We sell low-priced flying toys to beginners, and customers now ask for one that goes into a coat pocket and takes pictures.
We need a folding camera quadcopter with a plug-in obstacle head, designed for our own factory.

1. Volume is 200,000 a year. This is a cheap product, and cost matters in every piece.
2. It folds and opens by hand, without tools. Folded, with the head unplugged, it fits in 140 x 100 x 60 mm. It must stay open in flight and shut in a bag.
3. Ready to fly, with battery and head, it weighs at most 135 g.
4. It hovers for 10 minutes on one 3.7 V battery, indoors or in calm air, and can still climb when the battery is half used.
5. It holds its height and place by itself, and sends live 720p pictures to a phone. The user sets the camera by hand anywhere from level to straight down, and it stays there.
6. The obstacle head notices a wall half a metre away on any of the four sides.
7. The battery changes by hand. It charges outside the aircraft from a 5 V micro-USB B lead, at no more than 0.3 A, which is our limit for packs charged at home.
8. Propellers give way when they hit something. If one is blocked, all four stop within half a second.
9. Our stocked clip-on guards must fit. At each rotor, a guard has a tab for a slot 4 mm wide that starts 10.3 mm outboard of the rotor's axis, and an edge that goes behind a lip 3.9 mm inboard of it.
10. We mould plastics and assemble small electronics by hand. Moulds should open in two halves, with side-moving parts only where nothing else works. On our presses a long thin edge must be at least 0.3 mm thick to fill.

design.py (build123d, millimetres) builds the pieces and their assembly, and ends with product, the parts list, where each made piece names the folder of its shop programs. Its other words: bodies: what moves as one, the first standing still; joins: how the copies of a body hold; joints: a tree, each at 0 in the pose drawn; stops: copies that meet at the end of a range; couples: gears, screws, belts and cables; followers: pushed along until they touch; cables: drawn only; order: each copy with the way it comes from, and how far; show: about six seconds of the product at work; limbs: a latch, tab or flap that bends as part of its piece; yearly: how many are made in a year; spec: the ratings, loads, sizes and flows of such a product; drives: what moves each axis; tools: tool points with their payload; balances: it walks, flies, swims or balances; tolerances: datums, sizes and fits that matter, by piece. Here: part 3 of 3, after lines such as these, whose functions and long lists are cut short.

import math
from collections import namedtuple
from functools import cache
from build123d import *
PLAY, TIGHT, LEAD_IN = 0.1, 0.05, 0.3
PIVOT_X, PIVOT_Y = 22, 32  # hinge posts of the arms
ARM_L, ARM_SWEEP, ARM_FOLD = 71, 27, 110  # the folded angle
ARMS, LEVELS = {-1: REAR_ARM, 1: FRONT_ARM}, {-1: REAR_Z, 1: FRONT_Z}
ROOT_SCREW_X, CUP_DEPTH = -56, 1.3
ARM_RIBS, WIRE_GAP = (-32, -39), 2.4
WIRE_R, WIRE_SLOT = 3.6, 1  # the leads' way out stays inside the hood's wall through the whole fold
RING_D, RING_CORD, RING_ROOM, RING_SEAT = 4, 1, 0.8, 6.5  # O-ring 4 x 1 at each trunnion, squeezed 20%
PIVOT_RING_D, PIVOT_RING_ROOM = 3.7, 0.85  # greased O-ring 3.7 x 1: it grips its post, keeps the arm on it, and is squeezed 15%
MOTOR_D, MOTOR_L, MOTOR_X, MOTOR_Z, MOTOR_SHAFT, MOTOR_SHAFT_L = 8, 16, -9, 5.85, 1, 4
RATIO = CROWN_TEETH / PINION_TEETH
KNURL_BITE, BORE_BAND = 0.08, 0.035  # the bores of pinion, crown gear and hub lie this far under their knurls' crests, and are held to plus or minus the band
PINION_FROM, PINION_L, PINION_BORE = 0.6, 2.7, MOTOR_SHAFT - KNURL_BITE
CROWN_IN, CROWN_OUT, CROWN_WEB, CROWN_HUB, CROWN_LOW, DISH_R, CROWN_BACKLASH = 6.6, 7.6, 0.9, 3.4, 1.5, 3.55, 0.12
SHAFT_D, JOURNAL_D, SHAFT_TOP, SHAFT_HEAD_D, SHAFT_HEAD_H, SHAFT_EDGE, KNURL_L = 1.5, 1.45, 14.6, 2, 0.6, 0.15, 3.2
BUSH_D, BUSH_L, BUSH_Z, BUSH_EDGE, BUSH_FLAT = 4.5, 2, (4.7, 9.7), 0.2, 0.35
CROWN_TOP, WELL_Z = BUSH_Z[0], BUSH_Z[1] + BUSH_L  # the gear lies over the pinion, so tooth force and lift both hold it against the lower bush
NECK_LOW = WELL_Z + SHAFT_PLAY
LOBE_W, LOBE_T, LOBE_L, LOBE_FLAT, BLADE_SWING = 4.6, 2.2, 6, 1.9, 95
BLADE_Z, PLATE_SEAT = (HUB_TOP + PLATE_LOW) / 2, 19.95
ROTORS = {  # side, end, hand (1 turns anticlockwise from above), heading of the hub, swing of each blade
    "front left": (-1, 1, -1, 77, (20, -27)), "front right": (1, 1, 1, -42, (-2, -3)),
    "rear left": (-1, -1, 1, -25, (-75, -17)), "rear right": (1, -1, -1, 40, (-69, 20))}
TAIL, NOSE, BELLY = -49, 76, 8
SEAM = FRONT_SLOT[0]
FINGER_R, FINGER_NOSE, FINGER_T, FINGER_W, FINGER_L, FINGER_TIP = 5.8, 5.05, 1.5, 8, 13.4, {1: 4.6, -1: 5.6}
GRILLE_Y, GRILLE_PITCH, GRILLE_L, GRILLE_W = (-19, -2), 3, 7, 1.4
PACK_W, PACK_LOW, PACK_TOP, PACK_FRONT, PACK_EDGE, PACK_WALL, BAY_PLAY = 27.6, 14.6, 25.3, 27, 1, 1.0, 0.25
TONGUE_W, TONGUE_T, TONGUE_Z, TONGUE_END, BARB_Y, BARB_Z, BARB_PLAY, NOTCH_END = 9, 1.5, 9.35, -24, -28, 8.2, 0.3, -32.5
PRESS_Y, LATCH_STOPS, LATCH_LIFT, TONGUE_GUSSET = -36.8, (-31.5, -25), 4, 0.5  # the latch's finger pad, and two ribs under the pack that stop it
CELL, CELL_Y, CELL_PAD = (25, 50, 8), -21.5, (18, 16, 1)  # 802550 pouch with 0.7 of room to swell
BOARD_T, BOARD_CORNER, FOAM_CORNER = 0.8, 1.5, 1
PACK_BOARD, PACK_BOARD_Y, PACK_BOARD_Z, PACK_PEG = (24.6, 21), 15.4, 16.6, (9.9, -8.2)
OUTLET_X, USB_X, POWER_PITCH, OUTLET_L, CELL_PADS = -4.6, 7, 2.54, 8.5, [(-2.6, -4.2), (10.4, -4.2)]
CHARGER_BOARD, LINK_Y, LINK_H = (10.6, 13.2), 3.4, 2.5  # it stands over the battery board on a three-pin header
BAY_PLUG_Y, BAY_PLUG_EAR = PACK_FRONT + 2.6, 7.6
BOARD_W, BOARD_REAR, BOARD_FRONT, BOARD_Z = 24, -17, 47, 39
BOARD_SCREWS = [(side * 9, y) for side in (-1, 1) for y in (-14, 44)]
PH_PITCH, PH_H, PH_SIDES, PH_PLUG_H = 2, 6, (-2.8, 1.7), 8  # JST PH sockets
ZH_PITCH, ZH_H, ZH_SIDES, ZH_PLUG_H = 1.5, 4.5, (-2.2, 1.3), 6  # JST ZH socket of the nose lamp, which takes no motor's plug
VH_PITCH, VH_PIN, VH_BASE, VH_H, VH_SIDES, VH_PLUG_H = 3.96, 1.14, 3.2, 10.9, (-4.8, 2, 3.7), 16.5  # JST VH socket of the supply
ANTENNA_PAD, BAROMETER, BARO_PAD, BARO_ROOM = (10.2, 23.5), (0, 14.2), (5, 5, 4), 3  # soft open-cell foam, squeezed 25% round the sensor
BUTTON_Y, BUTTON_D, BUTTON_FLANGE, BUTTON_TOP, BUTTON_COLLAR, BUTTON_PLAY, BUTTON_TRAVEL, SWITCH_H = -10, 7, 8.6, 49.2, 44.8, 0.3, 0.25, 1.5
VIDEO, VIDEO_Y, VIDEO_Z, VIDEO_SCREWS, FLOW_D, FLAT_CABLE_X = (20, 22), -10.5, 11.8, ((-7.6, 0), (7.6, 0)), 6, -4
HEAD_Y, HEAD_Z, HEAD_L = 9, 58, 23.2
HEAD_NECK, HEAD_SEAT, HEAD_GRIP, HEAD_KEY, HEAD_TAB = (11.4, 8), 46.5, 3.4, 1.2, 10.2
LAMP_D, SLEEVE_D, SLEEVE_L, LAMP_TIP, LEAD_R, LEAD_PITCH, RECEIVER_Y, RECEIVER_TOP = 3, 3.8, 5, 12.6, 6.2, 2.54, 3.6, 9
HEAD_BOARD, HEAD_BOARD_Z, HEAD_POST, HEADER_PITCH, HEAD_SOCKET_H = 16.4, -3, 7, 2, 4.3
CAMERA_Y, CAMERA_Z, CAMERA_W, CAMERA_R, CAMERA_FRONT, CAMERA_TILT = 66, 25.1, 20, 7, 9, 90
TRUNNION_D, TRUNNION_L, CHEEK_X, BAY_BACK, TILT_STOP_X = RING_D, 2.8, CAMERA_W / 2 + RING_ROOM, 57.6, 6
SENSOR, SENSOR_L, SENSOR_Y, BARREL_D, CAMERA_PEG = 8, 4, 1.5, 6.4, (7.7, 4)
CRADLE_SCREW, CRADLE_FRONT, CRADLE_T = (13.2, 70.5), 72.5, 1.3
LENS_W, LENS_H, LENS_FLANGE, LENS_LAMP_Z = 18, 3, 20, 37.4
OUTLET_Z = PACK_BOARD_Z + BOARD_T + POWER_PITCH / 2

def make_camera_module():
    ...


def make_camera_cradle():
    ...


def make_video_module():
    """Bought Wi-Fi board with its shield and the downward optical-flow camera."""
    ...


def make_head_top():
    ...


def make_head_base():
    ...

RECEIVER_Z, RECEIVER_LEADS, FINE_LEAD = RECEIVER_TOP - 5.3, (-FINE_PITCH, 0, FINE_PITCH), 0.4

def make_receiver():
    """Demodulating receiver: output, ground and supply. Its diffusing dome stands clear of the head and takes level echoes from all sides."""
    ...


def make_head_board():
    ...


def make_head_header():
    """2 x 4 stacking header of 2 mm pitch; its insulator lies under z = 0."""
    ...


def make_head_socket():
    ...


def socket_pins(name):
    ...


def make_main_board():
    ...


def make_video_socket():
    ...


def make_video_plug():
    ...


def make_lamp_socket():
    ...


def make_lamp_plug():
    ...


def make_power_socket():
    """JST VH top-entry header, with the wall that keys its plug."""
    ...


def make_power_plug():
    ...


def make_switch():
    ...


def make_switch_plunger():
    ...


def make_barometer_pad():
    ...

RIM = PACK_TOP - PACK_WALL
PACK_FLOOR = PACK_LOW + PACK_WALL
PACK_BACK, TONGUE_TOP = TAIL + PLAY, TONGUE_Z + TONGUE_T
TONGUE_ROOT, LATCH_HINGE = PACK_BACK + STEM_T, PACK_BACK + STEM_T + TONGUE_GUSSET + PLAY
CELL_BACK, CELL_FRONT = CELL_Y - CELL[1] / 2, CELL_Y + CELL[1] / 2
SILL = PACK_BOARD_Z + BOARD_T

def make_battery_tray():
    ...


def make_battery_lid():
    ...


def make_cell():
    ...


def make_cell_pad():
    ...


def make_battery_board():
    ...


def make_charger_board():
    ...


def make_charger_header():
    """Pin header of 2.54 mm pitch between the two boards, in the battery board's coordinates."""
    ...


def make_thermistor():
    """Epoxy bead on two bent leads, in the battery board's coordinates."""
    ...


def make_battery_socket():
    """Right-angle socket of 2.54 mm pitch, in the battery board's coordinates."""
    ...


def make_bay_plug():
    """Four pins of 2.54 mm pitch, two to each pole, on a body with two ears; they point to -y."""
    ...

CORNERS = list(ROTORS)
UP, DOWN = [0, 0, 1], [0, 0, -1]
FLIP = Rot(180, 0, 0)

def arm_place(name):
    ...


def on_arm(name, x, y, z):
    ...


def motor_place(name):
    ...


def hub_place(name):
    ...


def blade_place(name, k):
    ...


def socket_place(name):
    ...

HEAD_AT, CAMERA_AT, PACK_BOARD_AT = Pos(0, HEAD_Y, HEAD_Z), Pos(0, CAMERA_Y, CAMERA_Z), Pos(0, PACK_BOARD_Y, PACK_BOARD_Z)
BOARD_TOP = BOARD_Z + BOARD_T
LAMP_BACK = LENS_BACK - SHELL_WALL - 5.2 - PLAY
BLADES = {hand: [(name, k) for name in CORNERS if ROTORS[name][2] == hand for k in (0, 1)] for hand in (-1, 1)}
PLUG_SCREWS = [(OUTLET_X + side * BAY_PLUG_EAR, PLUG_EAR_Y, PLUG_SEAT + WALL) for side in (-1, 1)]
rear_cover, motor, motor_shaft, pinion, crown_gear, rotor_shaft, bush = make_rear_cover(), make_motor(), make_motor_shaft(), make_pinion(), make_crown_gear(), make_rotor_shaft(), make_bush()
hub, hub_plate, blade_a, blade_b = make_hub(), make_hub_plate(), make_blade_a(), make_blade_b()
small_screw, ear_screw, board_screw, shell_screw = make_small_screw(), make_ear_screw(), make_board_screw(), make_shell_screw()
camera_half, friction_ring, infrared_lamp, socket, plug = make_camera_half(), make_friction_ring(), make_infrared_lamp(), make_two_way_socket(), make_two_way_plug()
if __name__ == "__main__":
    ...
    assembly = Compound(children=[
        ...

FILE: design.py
        *[motor_place(name) * Pos(0, 0, PINION_FROM) * pinion for name in CORNERS],  # Pinion
        *[arm_place(name) * crown_gear for name in CORNERS],  # Crown gear
        *[arm_place(name) * Pos(0, 0, CROWN_LOW) * rotor_shaft for name in CORNERS],  # Rotor shaft
        *[arm_place(name) * Pos(0, 0, z) * bush for name in CORNERS for z in BUSH_Z],  # Bush
        *[hub_place(name) * hub for name in CORNERS],  # Hub
        *[hub_place(name) * hub_plate for name in CORNERS],  # Hub plate
        *[hub_place(name) * Pos(0, 0, PLATE_SEAT) * small_screw for name in CORNERS],  # Hub screw
        *[blade_place(name, k) * blade_a for name, k in BLADES[-1]],  # Blade A
        *[blade_place(name, k) * blade_b for name, k in BLADES[1]],  # Blade B
        Pos(0, 0, BOARD_Z) * make_main_board(),  # Main board-1
        *[Pos(x, y, BOARD_Z) * FLIP * board_screw for x, y in BOARD_SCREWS],  # Board screw
        *[socket_place(name) * socket for name in CORNERS],  # Two-way socket
        *[socket_place(name) * plug for name in CORNERS],  # Two-way plug
        socket_place("lamp") * make_lamp_socket(),  # Lamp socket-1
        socket_place("lamp") * make_lamp_plug(),  # Lamp plug-1
        socket_place("video") * make_video_socket(),  # Video socket-1
        socket_place("video") * make_video_plug(),  # Video plug-1
        socket_place("power") * make_power_socket(),  # Power socket-1
        socket_place("power") * make_power_plug(),  # Power plug-1
        Pos(0, BUTTON_Y, BOARD_TOP) * make_switch(),  # Switch-1
        Pos(0, BUTTON_Y, BOARD_TOP) * make_switch_plunger(),  # Switch plunger-1
        Pos(0, HEAD_Y, BOARD_TOP) * make_head_socket(),  # Head socket-1
        Pos(*BAROMETER, BOARD_TOP) * make_barometer_pad(),  # Barometer pad-1
        HEAD_AT * make_head_base(),  # Head base-1
        HEAD_AT * make_head_top(),  # Head top-1
        HEAD_AT * Pos(0, 0, HEAD_BOARD_Z) * make_head_board(),  # Head board-1
        HEAD_AT * Pos(0, 0, HEAD_BOARD_Z) * make_head_header(),  # Head header-1
        *[HEAD_AT * Rot(0, 0, turn) * infrared_lamp for turn in range(0, 360, 90)],  # Infrared lamp
        HEAD_AT * Pos(0, RECEIVER_Y, RECEIVER_Z) * make_receiver(),  # Receiver-1
        *[CAMERA_AT * Rot(0, turn, 0) * camera_half for turn in (180, 0)],  # Camera half
        CAMERA_AT * make_camera_module(),  # Camera module-1
        *[CAMERA_AT * Pos(side * (CAMERA_W / 2 + CHEEK_X) / 2, 0, 0) * Rot(0, 90, 0) * friction_ring for side in (-1, 1)],  # Friction ring
        Location() * make_camera_cradle(),  # Camera cradle-1
        *[Pos(side * CRADLE_SCREW[0], CRADLE_SCREW[1], SEAM + CRADLE_T) * ear_screw for side in (-1, 1)],  # Cradle screw
        Pos(0, VIDEO_Y, VIDEO_Z) * make_video_module(),  # Video module-1
        *[Pos(x, VIDEO_Y + y, VIDEO_Z + BOARD_T) * small_screw for x, y in VIDEO_SCREWS],  # Video screw
        Pos(OUTLET_X, BAY_PLUG_Y, OUTLET_Z) * make_bay_plug(),  # Bay plug-1
        *[Pos(*at) * small_screw for at in PLUG_SCREWS],  # Plug screw
        Location() * make_battery_tray(),  # Battery tray-1
        Location() * make_battery_lid(),  # Battery lid-1
        Pos(0, CELL_Y, PACK_FLOOR) * make_cell(),  # Cell-1
        Pos(0, CELL_Y, RIM - CELL_PAD[2]) * make_cell_pad(),  # Cell pad-1
        PACK_BOARD_AT * make_battery_board(),  # Battery board-1
        PACK_BOARD_AT * make_battery_socket(),  # Battery socket-1
        PACK_BOARD_AT * make_thermistor(),  # Thermistor-1
        PACK_BOARD_AT * make_charger_header(),  # Charger header-1
        PACK_BOARD_AT * Pos(0, 0, BOARD_T + LINK_H) * make_charger_board(),  # Charger board-1
    ])


# ---- The product


def made(name, material, finish, **more):
    return {name: {"folder": name.lower().replace(" ", "_"), "material": material, "finish": finish, **more}}


def bought(name, what, finish, material, grams):
    return {name: {"bought": what, "finish": finish, "material": material, "grams": grams}}


def copies(piece, *numbers):
    return [f"{piece}-{n}" for n in numbers]


def put(names, way, travel):
    return {"put": [names] if isinstance(names, str) else names, "from": way, "travel": travel}


def outward(name):
    return list(Vector(on_arm(name, 1, 0, 0)) - Vector(on_arm(name, 0, 0, 0)))


def arm_copy(name):
    return f"{name.capitalize()} arm-1"


def cover_copy(name):
    return f"{name.capitalize()} cover-1" if name in CORNERS[:2] else f"Rear cover-{CORNERS.index(name) - 1}"


def blade_copy(name, k):
    hand = ROTORS[name][2]
    return f"Blade {'B' if hand > 0 else 'A'}-{BLADES[hand].index((name, k)) + 1}"


def cable(d, finish, points):
    """Points are (body, place) or (body, place, direction); without a direction the cable runs on smoothly."""
    places = [Vector(p[1]) for p in points]
    ways = [(places[k + 1] - places[k]).normalized() for k in range(len(places) - 1)]
    smooth = [(a + b).normalized() for a, b in zip([ways[0], *ways], [*ways, ways[-1]])]
    return {"d": d, "finish": finish, "through": [[p[0], list(at), list(Vector(p[2]).normalized() if len(p) > 2 else way)] for p, at, way in zip(points, places, smooth)]}


def motor_lead(name, k):
    """One lead of a motor: along the arm, up beside the pivot, round the post in a loop, and under the board into its plug."""
    side, end, hand = ROTORS[name][:3]
    lane, inward, high = 2 * k - 1, [-v for v in outward(name)], ARMS[end].top - 3.2
    along = [(MOTOR_X - MOTOR_L, 0.7, MOTOR_Z), (ARM_RIBS[0], 0.45, MOTOR_Z + 0.4), (ARM_RIBS[1], 0.45, MOTOR_Z + 1), (ROOT_SCREW_X, 2.15, high), (WIRE_R - ARM_L + 2.4, 0.45, high)]
    in_arm = [(f"{name} arm", on_arm(name, x, lane * y, z), inward) for x, y, z in along] + [(f"{name} arm", on_arm(name, WIRE_R - ARM_L, lane * 0.45, ARMS[end].top - 0.6), UP)]
    loop = [(25.2, 31, 42.2), (23, 27.4, 42.6), (18.5, 25.8, 42.4), (14.2, 24.4, 39), (13.2, 24, 32)] if end > 0 else [(25.4, -30.6, 18.5), (19.5, -26, 23.5), (14, -24, 28), (10.5, -19, 28.6)]
    x, y = socket_pins(name)[k]
    mouth = BOARD_Z - PH_PLUG_H
    in_body = [("frame", (side * px, py - lane * 0.4 * end, pz + lane * 0.3)) for px, py, pz in loop]
    in_body += [("frame", (x + side * lane * 0.4 + side * 0.6 * (end > 0), y - 2.6, mouth - 2.8 - 0.7 * k)), ("frame", (x, y, mouth), UP)]
    colours = ("red", "blue") if hand < 0 else ("white", "black")  # the plus lead goes to pin 1, VBAT; the minus lead to pin 2, the MOSFET
    return cable(0.6, f"{colours[k]} plastic", in_arm + in_body)


bodies, joints, couples, drives, stops, limbs, followers, joins, arm_steps, propeller_steps = {"frame": []}, [], [], [], [], [], [], [], [], []
FOLDED = {name: -side * end * ARM_FOLD for name, (side, end, *_) in ROTORS.items()}
STOWED = {}  # both blades laid back along their arm, a little away from the body
for name, (side, end, hand, heading, swings) in ROTORS.items():
    across = math.degrees(math.atan2(outward(name)[1], outward(name)[0])) + 270 - 12 * side * end
    STOWED[name] = {f"{name} rotor": round(hand * (across - heading)) % 360, f"{name} blade 1": -88 - swings[0], f"{name} blade 2": 88 - swings[1]}

for n, (name, (side, end, hand, heading, swings)) in enumerate(ROTORS.items(), 1):
    arm, cover, level = arm_copy(name), cover_copy(name), LEVELS[end]
    bushes, screws = copies("Bush", 2 * n - 1, 2 * n), [*copies("Ear screw", 2 * n - 1, 2 * n), f"Root screw-{n}", *copies("Leg screw", n) * (end > 0)]
    bodies[f"{name} arm"] = [arm, cover, f"Motor-{n}", *bushes, *screws]
    bodies[f"{name} armature"] = [f"Motor shaft-{n}", f"Pinion-{n}"]
    bodies[f"{name} propeller"] = [f"Crown gear-{n}", f"Rotor shaft-{n}", f"Hub-{n}", f"Hub plate-{n}", f"Hub screw-{n}"]
    rear = CORNERS[2 + (side > 0)]
    first = STOWED[name] if end < 0 else {**STOWED[rear], f"{rear} fold": FOLDED[rear], **STOWED[name]}
    joints += [
        {"name": f"{name} fold", "type": "hinge", "on": "frame", "moves": f"{name} arm", "at": on_arm(name, -ARM_L, 0, MOTOR_Z), "axis": UP, "range": sorted([0, FOLDED[name]]), "after": first, "holds_by": ["Upper shell-1", arm]},
        {"name": f"{name} rotor", "type": "hinge", "on": f"{name} arm", "moves": f"{name} propeller", "at": on_arm(name, 0, 0, BUSH_Z[1]), "axis": [0, 0, hand]},
        {"name": f"{name} motor", "type": "hinge", "on": f"{name} arm", "moves": f"{name} armature", "at": on_arm(name, MOTOR_X, 0, MOTOR_Z), "axis": [hand * v for v in outward(name)]}]
    for k, swing in enumerate(swings):
        bodies[f"{name} blade {k + 1}"] = [blade_copy(name, k)]
        joints.append({"name": f"{name} blade {k + 1}", "type": "hinge", "on": f"{name} propeller", "moves": f"{name} blade {k + 1}", "at": list(blade_place(name, k).position), "axis": UP,
                       "range": [-BLADE_SWING - swing, BLADE_SWING - swing], "holds_by": "load"})
    couples.append({"follows": f"{name} motor", "drive": f"{name} rotor", "ratio": RATIO, "between": [f"Pinion-{n}", f"Crown gear-{n}"]})
    # 816 motor: 56,000 rpm unloaded, 0.62 mN m/A, gearing 85%. It draws 1 A in a hover at 6,700 rpm; on a full cell 1.5 A, at which a rotor lifts about 47 g at 8,400 rpm.
    # The peak is that of the 2 A to which the board limits it.
    drives.append({"joint": f"{name} rotor", "by": [f"Motor-{n}", f"Motor shaft-{n}"], "rated": 0.0029, "peak": 0.005, "speed": 53000})
    stops += [{"joint": f"{name} fold", "at": at, "between": [arm, "Upper shell-1" if end > 0 else "Lower shell-1"]} for at in (0, FOLDED[name])]
    x0, x1, y, tip = side * (PIVOT_X - FINGER_R - FINGER_T - 0.3), side * (PIVOT_X - FINGER_NOSE + 0.3), end * PIVOT_Y, level + FINGER_TIP[end]
    # the finger bends along its whole length
    limbs.append({"name": f"{name} detent", "of": "Upper shell-1", "box": [[min(x0, x1), y - FINGER_W / 2 - 0.3, tip - PLAY], [max(x0, x1), y + FINGER_W / 2 + 0.3, tip + FINGER_L - 1.5]],
                  "at": [side * (PIVOT_X - FINGER_R - FINGER_T / 2), y, tip + FINGER_L - 1.5], "axis": [0, side, 0], "range": [0, 4]})
    followers.append({"joint": f"{name} detent", "between": [f"{name} detent", arm], "toward": -1})
    joins += [[f"Pinion-{n}", f"Motor shaft-{n}", "press"], [f"Crown gear-{n}", f"Rotor shaft-{n}", "press"], [f"Hub-{n}", f"Rotor shaft-{n}", "press"],
              *([b, arm, "press"] for b in bushes)]
    arm_steps += [
        {"group": f"{name} motor", "steps": [{"put": [f"Motor-{n}", f"Motor shaft-{n}"]}, put(f"Pinion-{n}", outward(name), 6)]},
        {"group": f"{name} spindle", "steps": [{"put": [f"Rotor shaft-{n}"]}, put(f"Crown gear-{n}", UP, 18)]},
        # the hub is pressed on until its neck meets the upper bush, while the pod is still open, with an anvil under the shaft's head;
        # the arm is then held, the anvil drops by the end play, and a pin through the screw's pilot pushes the shaft back onto it
        {"group": f"{name} arm", "steps": [{"put": [arm]}, put(bushes[0], DOWN, 10), put(bushes[1], UP, 6), put(f"@{name} spindle", DOWN, 20), put(f"Hub-{n}", UP, 8), put(f"@{name} motor", DOWN, 14),
                                           put(cover, DOWN, 10), put(screws, DOWN, 35 if end > 0 else 12)]}]
    propeller_steps += [put([blade_copy(name, k) for k in (0, 1)], UP, 8), put(f"Hub plate-{n}", UP, 8), put(f"Hub screw-{n}", UP, 8)]

LAMPS, SOCKET_COPIES = copies("Infrared lamp", 1, 2, 3, 4), [*copies("Two-way socket", 1, 2, 3, 4), "Lamp socket-1", "Video socket-1", "Power socket-1"]
PLUG_COPIES, RINGS = [c.replace("socket", "plug") for c in SOCKET_COPIES], copies("Friction ring", 1, 2)
bodies |= {
    "camera": [*copies("Camera half", 1, 2), "Camera module-1", *RINGS],
    "head": ["Head base-1", "Head top-1", "Head board-1", "Head header-1", *LAMPS, "Receiver-1"],
    "button": ["Power button-1", "Switch plunger-1"],
    "battery": ["Battery tray-1", "Battery lid-1", "Cell-1", "Cell pad-1", "Battery board-1", "Battery socket-1", "Thermistor-1", "Charger header-1", "Charger board-1"]}
joints += [
    {"name": "camera tilt", "type": "hinge", "on": "frame", "moves": "camera", "at": [0, CAMERA_Y, CAMERA_Z], "axis": [-1, 0, 0], "range": [0, CAMERA_TILT], "holds_by": [RINGS[0], "Lower shell-1"]},
    {"name": "button", "type": "slide", "on": "frame", "moves": "button", "at": [0, BUTTON_Y, BUTTON_COLLAR], "axis": DOWN, "range": [0, BUTTON_TRAVEL], "holds_by": ["Switch-1", "Switch plunger-1"]},
    {"name": "head", "type": "slide", "on": "frame", "moves": "head", "at": [0, HEAD_Y, HEAD_SEAT], "axis": UP, "range": [0, HEAD_Z - HEAD_SEAT], "comes_out": True, "holds_by": ["Head header-1", "Head socket-1"]},
    {"name": "battery", "type": "slide", "on": "frame", "moves": "battery", "at": [0, CELL_Y, OUTLET_Z], "axis": [0, -1, 0], "range": [0, PACK_FRONT - TAIL + 1], "comes_out": True,
     "after": {"latch": LATCH_LIFT}, "holds_by": ["Battery tray-1", "Lower shell-1"]}]
stops += [{"joint": "camera tilt", "at": 0, "between": ["Camera half-2", "Camera cradle-1"]}, {"joint": "camera tilt", "at": CAMERA_TILT, "between": ["Camera half-1", "Lower shell-1"]},
          {"joint": "latch", "at": LATCH_LIFT, "between": ["latch", "Battery tray-1"]}]
# the tongue bends along its whole length
limbs.append({"name": "latch", "of": "Battery tray-1", "box": [[-TONGUE_W / 2 - PLAY, LATCH_HINGE, BARB_Z - 1], [TONGUE_W / 2 + PLAY, TONGUE_END + PLAY, TONGUE_TOP + 3 * PLAY]],
              "at": [0, LATCH_HINGE, TONGUE_Z + TONGUE_T / 2], "axis": [1, 0, 0], "range": [0, LATCH_LIFT]})
# The ABS halves of head, camera and pack are located by their tabs, pegs and lips, and solvent-cemented along the seam.
# The cell and the two foam pads are stuck on with adhesive film, which is not drawn
# The barometer's pad has its film on top, against the shell; its bare, open-celled side lies over the sensor's port.
joins += [
    ["Tail cap-1", "Upper shell-1", "glue"], ["Nose lens-1", "Upper shell-1", "glue"], ["Nose lamp-1", "Nose lens-1", "glue"],
    *([c, "Main board-1", "solder"] for c in [*SOCKET_COPIES, "Switch-1", "Head socket-1"]), ["Barometer pad-1", "Upper shell-1", "glue"],
    *([c, "Head board-1", "solder"] for c in [*LAMPS, "Receiver-1", "Head header-1"]), ["Head top-1", "Head base-1", "glue"],
    ["Camera half-1", "Camera half-2", "glue"], ["Battery lid-1", "Battery tray-1", "glue"], ["Cell pad-1", "Battery lid-1", "glue"], ["Cell-1", "Battery tray-1", "glue"],
    *([c, "Battery board-1", "solder"] for c in ("Battery socket-1", "Thermistor-1", "Charger header-1")), ["Charger header-1", "Charger board-1", "solder"], ["Thermistor-1", "Cell-1", "glue"]]

# Rails: VBAT, 3.7 V and up to 9 A from the cell, through the pack's 10 A fuse and its protection, the battery socket, the bay plug and two 22 AWG leads to a keyed 10 A plug on the main board;
#   3V0, 60 mA from the main board's regulator (processor, inertial sensor, barometer, radio, the head's receiver); VSW, 3.7 V and 0.5 A behind a P-channel switch (video module, emitters).
# Charging: out of the aircraft, 5 V at the micro-USB socket of the pack's charger board. It gives 0.3 A through its header, the fuse and the protection,
#   lights a lamp under the lid's window, and watches the thermistor on the cell.
# Motors: each on its own low-side MOSFET with a flyback diode and a 30 milliohm shunt, by two leads through its arm to a JST PH socket. The processor reads each shunt in every on-time,
#   cuts the duty back at 2 A, and stops all four when one stays at that limit for 0.2 s (a blocked rotor would draw 5.5 A).
# Head: four emitters, keyed in turn at 38 kHz, and the demodulating receiver, by the 2 x 4 header. Video module: supply and serial line by a 4-way lead; the camera hangs on its flat cable.
# Nose lamp: on a transistor of its own, by a 2-way lead with a JST ZH plug; it flashes for pairing, calibration and a low cell.
# The power button wakes the processor. The stop is a radio command; pull-downs then hold all four gates off. There are no brakes, encoders or fans.
MOUTH, AHEAD, ASTERN = BOARD_Z - PH_PLUG_H, (0, 1, 0), (0, -1, 0)
cables = [motor_lead(name, k) for name in CORNERS for k in (0, 1)]
for k, colour in enumerate(("red", "black")):
    lane = 2 * k - 1
    # the supply's and the video module's leads lie in loops in the belly, so that the shells part by 45 mm with both plugged in
    outlet, inlet, level = OUTLET_X + lane * POWER_PITCH, socket_pins("power")[k], 12.4 + 1.6 * k
    supply = [((outlet, BAY_PLUG_Y + 3.5, OUTLET_Z), AHEAD), ((outlet - 1.5 * k - 2, 44, level), AHEAD), ((0, 52.5 - 2 * k, level), (1, 0, 0)), ((12 - 2 * k, 42, level), ASTERN),
              ((inlet[0] + 4.5, 35 + k, level), (-1, 0, 0)), ((*inlet, BOARD_Z - VH_PLUG_H), UP)]
    lamp = [((lane * LEAD_PITCH / 2, LAMP_BACK - 2.5, LENS_LAMP_Z), ASTERN), ((lane * 0.4 - 5, 56, LENS_LAMP_Z - 1), ASTERN), ((lane * 0.4 - 5.2, 45, MOUTH - 2), ASTERN),
            ((lane * 0.4 - 5, 33, MOUTH - 3.5), ASTERN), ((*socket_pins("lamp")[k], BOARD_Z - ZH_PLUG_H), UP)]
    tab = [((CELL_PADS[k][0] - 5.5 * k, CELL_FRONT, SILL + 4.5), AHEAD), ((CELL_PADS[k][0], PACK_BOARD_Y + CELL_PADS[k][1], SILL), DOWN)]
    cables += [cable(d, f"{colour} plastic", [(body, *p) for p in way]) for d, body, way in ((1.2, "frame", supply), (0.5, "frame", lamp), (1, "battery", tab))]
VIDEO_FRONT, VIDEO_TOP = VIDEO_Y + VIDEO[1] / 2, VIDEO_Z + BOARD_T
for k, ((x, y), colour) in enumerate(zip(socket_pins("video"), ("red", "black", "yellow", "white"))):
    lane = 6 + 0.8 * k
    way = [((lane, VIDEO_FRONT, VIDEO_TOP), AHEAD), ((lane, PACK_FRONT, VIDEO_TOP + 1), AHEAD), ((lane, 35, 19), AHEAD), ((lane, 47, 18.5), AHEAD), ((lane, 51, 22), UP),
           ((lane, 47, 25.5), ASTERN), ((lane, 38, 24 + 0.7 * k), ASTERN), ((x + 3, y, 24 + 0.9 * k), (-1, 0, 0)), ((x, y, MOUTH), UP)]
    cables.append(cable(0.5, f"{colour} plastic", [("frame", *p) for p in way]))
cables += [
    # the camera's flat cable is 6 wide, and drawn by its thickness
    cable(0.2, "orange plastic", [("camera", (0, CAMERA_Y + SENSOR_Y, CAMERA_Z), ASTERN), ("camera", (0, CAMERA_Y - CAMERA_R, CAMERA_Z), ASTERN), ("frame", (0, BAY_BACK + 0.6, CAMERA_Z + 4), UP),
                                  ("frame", (0, BAY_BACK - 0.8, SEAM + 0.7), ASTERN), ("frame", (0, BAY_BACK - 3, CAMERA_Z + 4), DOWN), ("frame", (-2, BAY_BACK - 2.6, BELLY + 6), DOWN),
                                  ("frame", (FLAT_CABLE_X, BAY_BACK - 8, BELLY + 2), ASTERN), ("frame", (FLAT_CABLE_X, VIDEO_FRONT, VIDEO_TOP + 0.6), ASTERN)]),
    # wire antennas: the video module's hangs out of the grille, the radio's lies in the hood
    cable(0.4, "grey plastic", [("frame", (3 * GRILLE_PITCH, GRILLE_Y[0] + 3, VIDEO_Z), DOWN), ("frame", (3 * GRILLE_PITCH, GRILLE_Y[0], BELLY - 0.3)), ("frame", (13, -27, 0.4))]),
    cable(0.4, "grey plastic", [("frame", (*ANTENNA_PAD, BOARD_TOP), UP), ("frame", (ANTENNA_PAD[0] + 1, ANTENNA_PAD[1] + 5, BOARD_TOP + 5), AHEAD), ("frame", (12.5, 52, BOARD_TOP + 5))])]

SPIN = 1440
STRAIGHT = {f"{name} blade {k + 1}": -ROTORS[name][4][k] for name in CORNERS for k in (0, 1)}
MOTOR = "coreless motor 816, 3.7 V 4.5 W, 56,000 rpm, knurled 1 mm shaft"
SWITCH, TWO_WAY_PAIR, VIDEO_PAIR = "tact switch 5.2 x 5.2 x 1.5, 12 V 50 mA", "JST PH connector, 2 ways, 2 A", "JST PH connector, 4 ways, 2 A"
POWER_PAIR, LAMP_PAIR = "JST VH connector, 2 ways, 10 A", "JST ZH connector, 2 ways, 1 A"
HEAD_PAIR = "board-to-board connector, stacking plug and socket, 2 x 4, 2 mm pitch, 1.5 A"
BLACK, GRAPHITE = "#2b2c2e plastic", "#3d3e42 plastic"

product = {
    "name": "Folding camera quadcopter",
    "yearly": 200000,
    "pieces": {
        **made("Upper shell", "ABS", GRAPHITE), **made("Lower shell", "ABS", GRAPHITE), **made("Tail cap", "ABS", BLACK), **made("Power button", "ABS", GRAPHITE), **made("Nose lens", "PC", "clear"),
        **made("Front left arm", "ABS", BLACK), **made("Front right arm", "ABS", BLACK), **made("Rear left arm", "ABS", BLACK), **made("Rear right arm", "ABS", BLACK),
        **made("Front left cover", "ABS", BLACK), **made("Front right cover", "ABS", BLACK), **made("Rear cover", "ABS", BLACK),
        **made("Pinion", "PA6", "white plastic"), **made("Crown gear", "acetal (POM)", "white plastic"), **made("Rotor shaft", "stainless steel 304", "stainless steel"), **made("Bush", "sintered bronze", "bronze"),
        **made("Hub", "PA6", BLACK), **made("Hub plate", "PA6", BLACK), **made("Blade A", "PA6", GRAPHITE), **made("Blade B", "PA6", GRAPHITE),
        **made("Head base", "ABS", BLACK), **made("Head top", "ABS", BLACK), **made("Camera half", "ABS", BLACK), **made("Camera cradle", "ABS", BLACK),
        **made("Battery tray", "ABS", BLACK), **made("Battery lid", "ABS", BLACK), **made("Cell pad", "foam", "black foam"), **made("Barometer pad", "foam", "black foam"),
        **made("Main board", "FR4", "green"), **made("Head board", "FR4", "green"), **made("Battery board", "FR4", "green"), **made("Charger board", "FR4", "green"),
        **bought("Motor", MOTOR, "steel", "steel", 3.1), **bought("Motor shaft", MOTOR, "steel", "steel", 0.11),
        **bought("Switch", SWITCH, "steel", "PA6", 0.08), **bought("Switch plunger", SWITCH, "brass", "brass", 0.02),
        **bought("Two-way socket", TWO_WAY_PAIR, "white plastic", "PA6", 0.12), **bought("Two-way plug", TWO_WAY_PAIR, "white plastic", "PA6", 0.1),
        **bought("Lamp socket", LAMP_PAIR, "white plastic", "PA6", 0.06), **bought("Lamp plug", LAMP_PAIR, "white plastic", "PA6", 0.04),
        **bought("Video socket", VIDEO_PAIR, "white plastic", "PA6", 0.2), **bought("Video plug", VIDEO_PAIR, "white plastic", "PA6", 0.18),
        **bought("Power socket", POWER_PAIR, "white plastic", "PA6", 0.5), **bought("Power plug", POWER_PAIR, "white plastic", "PA6", 0.7),
        **bought("Head socket", HEAD_PAIR, "black plastic", "PA6", 0.25), **bought("Head header", HEAD_PAIR, "black plastic", "PA6", 0.35),
        **bought("Battery socket", "right-angle battery socket, 4 pins, 2.54 mm pitch, 5 A a pin", "black plastic", "PA6", 0.35),
        **bought("Charger header", "pin header, 1 x 3, 2.54 mm pitch, 3 A", "black plastic", "PA6", 0.13),
        **bought("Bay plug", "battery plug with mounting ears, 4 pins, 2.54 mm pitch, 5 A a pin", "black plastic", "PA6", 0.4),
        **bought("Thermistor", "NTC thermistor 10k, B 3380, 2 mm epoxy bead", "black plastic", "epoxy", 0.03),
        **bought("Cell", "lithium polymer cell 802550, 3.7 V 900 mAh 20 C", "aluminium", "lithium polymer", 20.5),
        **bought("Infrared lamp", "LED 3 mm, 940 nm, 1.3 V 50 mA 0.07 W, in a black sleeve", "black plastic", "epoxy", 0.12),
        **bought("Receiver", "infrared receiver module, 38 kHz band-pass with gain control, 0.2 mW/m2, all-round 3 mm dome, 3 leads, 2.7 to 5.5 V", "black plastic", "epoxy", 0.12),
        **bought("Nose lamp", "white LED 3 mm, 20 mA", "clear", "epoxy", 0.1),
        **bought("Camera module", "camera module 720p, 8 x 8 mm, with flat cable", "black plastic", "PC", 0.6),
        **bought("Video module", "Wi-Fi video module with optical-flow camera, 3.7 V 1.2 W", "green", "FR4", 2.2),
        "Friction ring": {"bought": f"ORING {RING_D}x{RING_CORD}"}, "Pivot ring": {"bought": f"ORING {PIVOT_RING_D}x{RING_CORD}"},
        "Shell screw": {"bought": "TAPPING 1.7x6"}, "Board screw": {"bought": "TAPPING 1.7x5"},
        **{f"{use} screw": {"bought": "TAPPING 1.4x5"} for use in ("Ear", "Cradle")},
        **{f"{use} screw": {"bought": "TAPPING 1.4x4"} for use in ("Root", "Leg", "Hub", "Video", "Plug")}},
    "bodies": bodies, "joins": joins, "joints": joints, "stops": stops, "couples": couples, "limbs": limbs, "followers": followers, "drives": drives, "cables": cables,
    "tools": [{"on": "Camera module-1", "at": [0, CAMERA_Y + CAMERA_FRONT, CAMERA_Z], "payload_kg": 0}],  # it carries nothing but its camera
    "balances": True,
    "tolerances": {piece: {"features": [{"at": [0, 0, z], "size": [-BORE_BAND, BORE_BAND]}]}
                   for piece, z in (("Pinion", PINION_L / 2), ("Crown gear", (CROWN_LOW + CROWN_TOP) / 2), ("Hub", (NECK_LOW + SHAFT_TOP) / 2))},
    # A motor's leads are threaded through its arm before their contacts go into the plug; the order shows only the plug
    "order": [
        *arm_steps,
        {"group": "board", "steps": [{"put": ["Main board-1"]}, put(["Switch-1", "Switch plunger-1"], UP, 5), put("Head socket-1", UP, 5), put(SOCKET_COPIES, DOWN, 5)]},
        {"group": "lens", "steps": [{"put": ["Nose lens-1"]}, put("Nose lamp-1", [0, -1, 0], 6)]},
        {"group": "camera", "steps": [{"put": ["Camera half-1"]}, put("Camera module-1", UP, 10), put("Camera half-2", UP, 10), put(RINGS[0], [-1, 0, 0], 5), put(RINGS[1], [1, 0, 0], 5)]},
        {"group": "head board", "steps": [{"put": ["Head board-1"]}, put("Head header-1", DOWN, 5), put([*LAMPS, "Receiver-1"], UP, 8)]},
        {"group": "head", "steps": [{"put": ["Head base-1"]}, put("@head board", UP, 25), put("Head top-1", UP, 14)]},
        # the cell's leads are soldered to the board before either goes into the tray
        {"group": "pack core", "steps": [{"put": ["Battery board-1"]}, put(["Battery socket-1", "Thermistor-1", "Charger header-1"], UP, 5), put("Charger board-1", UP, 5), put("Cell-1", [0, -1, 0], 5)]},
        {"group": "lid", "steps": [{"put": ["Battery lid-1"]}, put("Cell pad-1", DOWN, 10)]},
        {"group": "battery", "steps": [{"put": ["Battery tray-1"]}, put("@pack core", UP, 12), put("@lid", UP, 10)]},
        {"group": "belly", "steps": [
            {"put": ["Lower shell-1"]}, put(["Video module-1", "Bay plug-1"], UP, 30), put([*copies("Video screw", 1, 2), *copies("Plug screw", 1, 2)], UP, 30),
            put("@camera", UP, 18), put("Camera cradle-1", UP, 10), put(copies("Cradle screw", 1, 2), UP, 8)]},
        # the upper shell lies on its roof in a nest: arms and rings drop onto its posts, the leads are plugged in, and the belly closes over them
        {"put": ["Upper shell-1"]}, put("Tail cap-1", UP, 12), put(["Power button-1", "Barometer pad-1"], DOWN, 30), put("@board", DOWN, 40), put(copies("Board screw", 1, 2, 3, 4), DOWN, 35), put("@lens", DOWN, 12),
        *(put(f"@{name} arm", DOWN, 25) for name in CORNERS), put(copies("Pivot ring", 1, 2, 3, 4), DOWN, 5), put(PLUG_COPIES, DOWN, 30),
        put("@belly", DOWN, 40), put(copies("Shell screw", 1, 2, 3, 4, 5, 6), DOWN, 30),
        *propeller_steps, put("@head", UP, 12), put("@battery", [0, -1, 0], 80)],
    "show": [
        {"move": {"button": BUTTON_TRAVEL}, "seconds": 0.2}, {"move": {"button": 0}, "light": True, "seconds": 0.2},
        {"move": {**STRAIGHT, **{f"{name} rotor": 360 for name in CORNERS}}, "seconds": 0.8},
        {"move": {"camera tilt": CAMERA_TILT, **{f"{name} rotor": SPIN for name in CORNERS}}, "seconds": 1.6, "steady": True},
        {"move": {"camera tilt": 0, **{joint: value + SPIN * joint.endswith("rotor") for name in CORNERS for joint, value in STOWED[name].items()}}, "seconds": 1},
        {"move": {f"{name} fold": FOLDED[name] for name in CORNERS[2:]}, "seconds": 1},
        {"move": {f"{name} fold": FOLDED[name] for name in CORNERS[:2]}, "seconds": 1.2}],
    "spec": {"size": [None, None, HEAD_Z + RECEIVER_TOP], "grams": 110, "volts": 3.7, "watts": 17, "run_hours": 0.17},
}
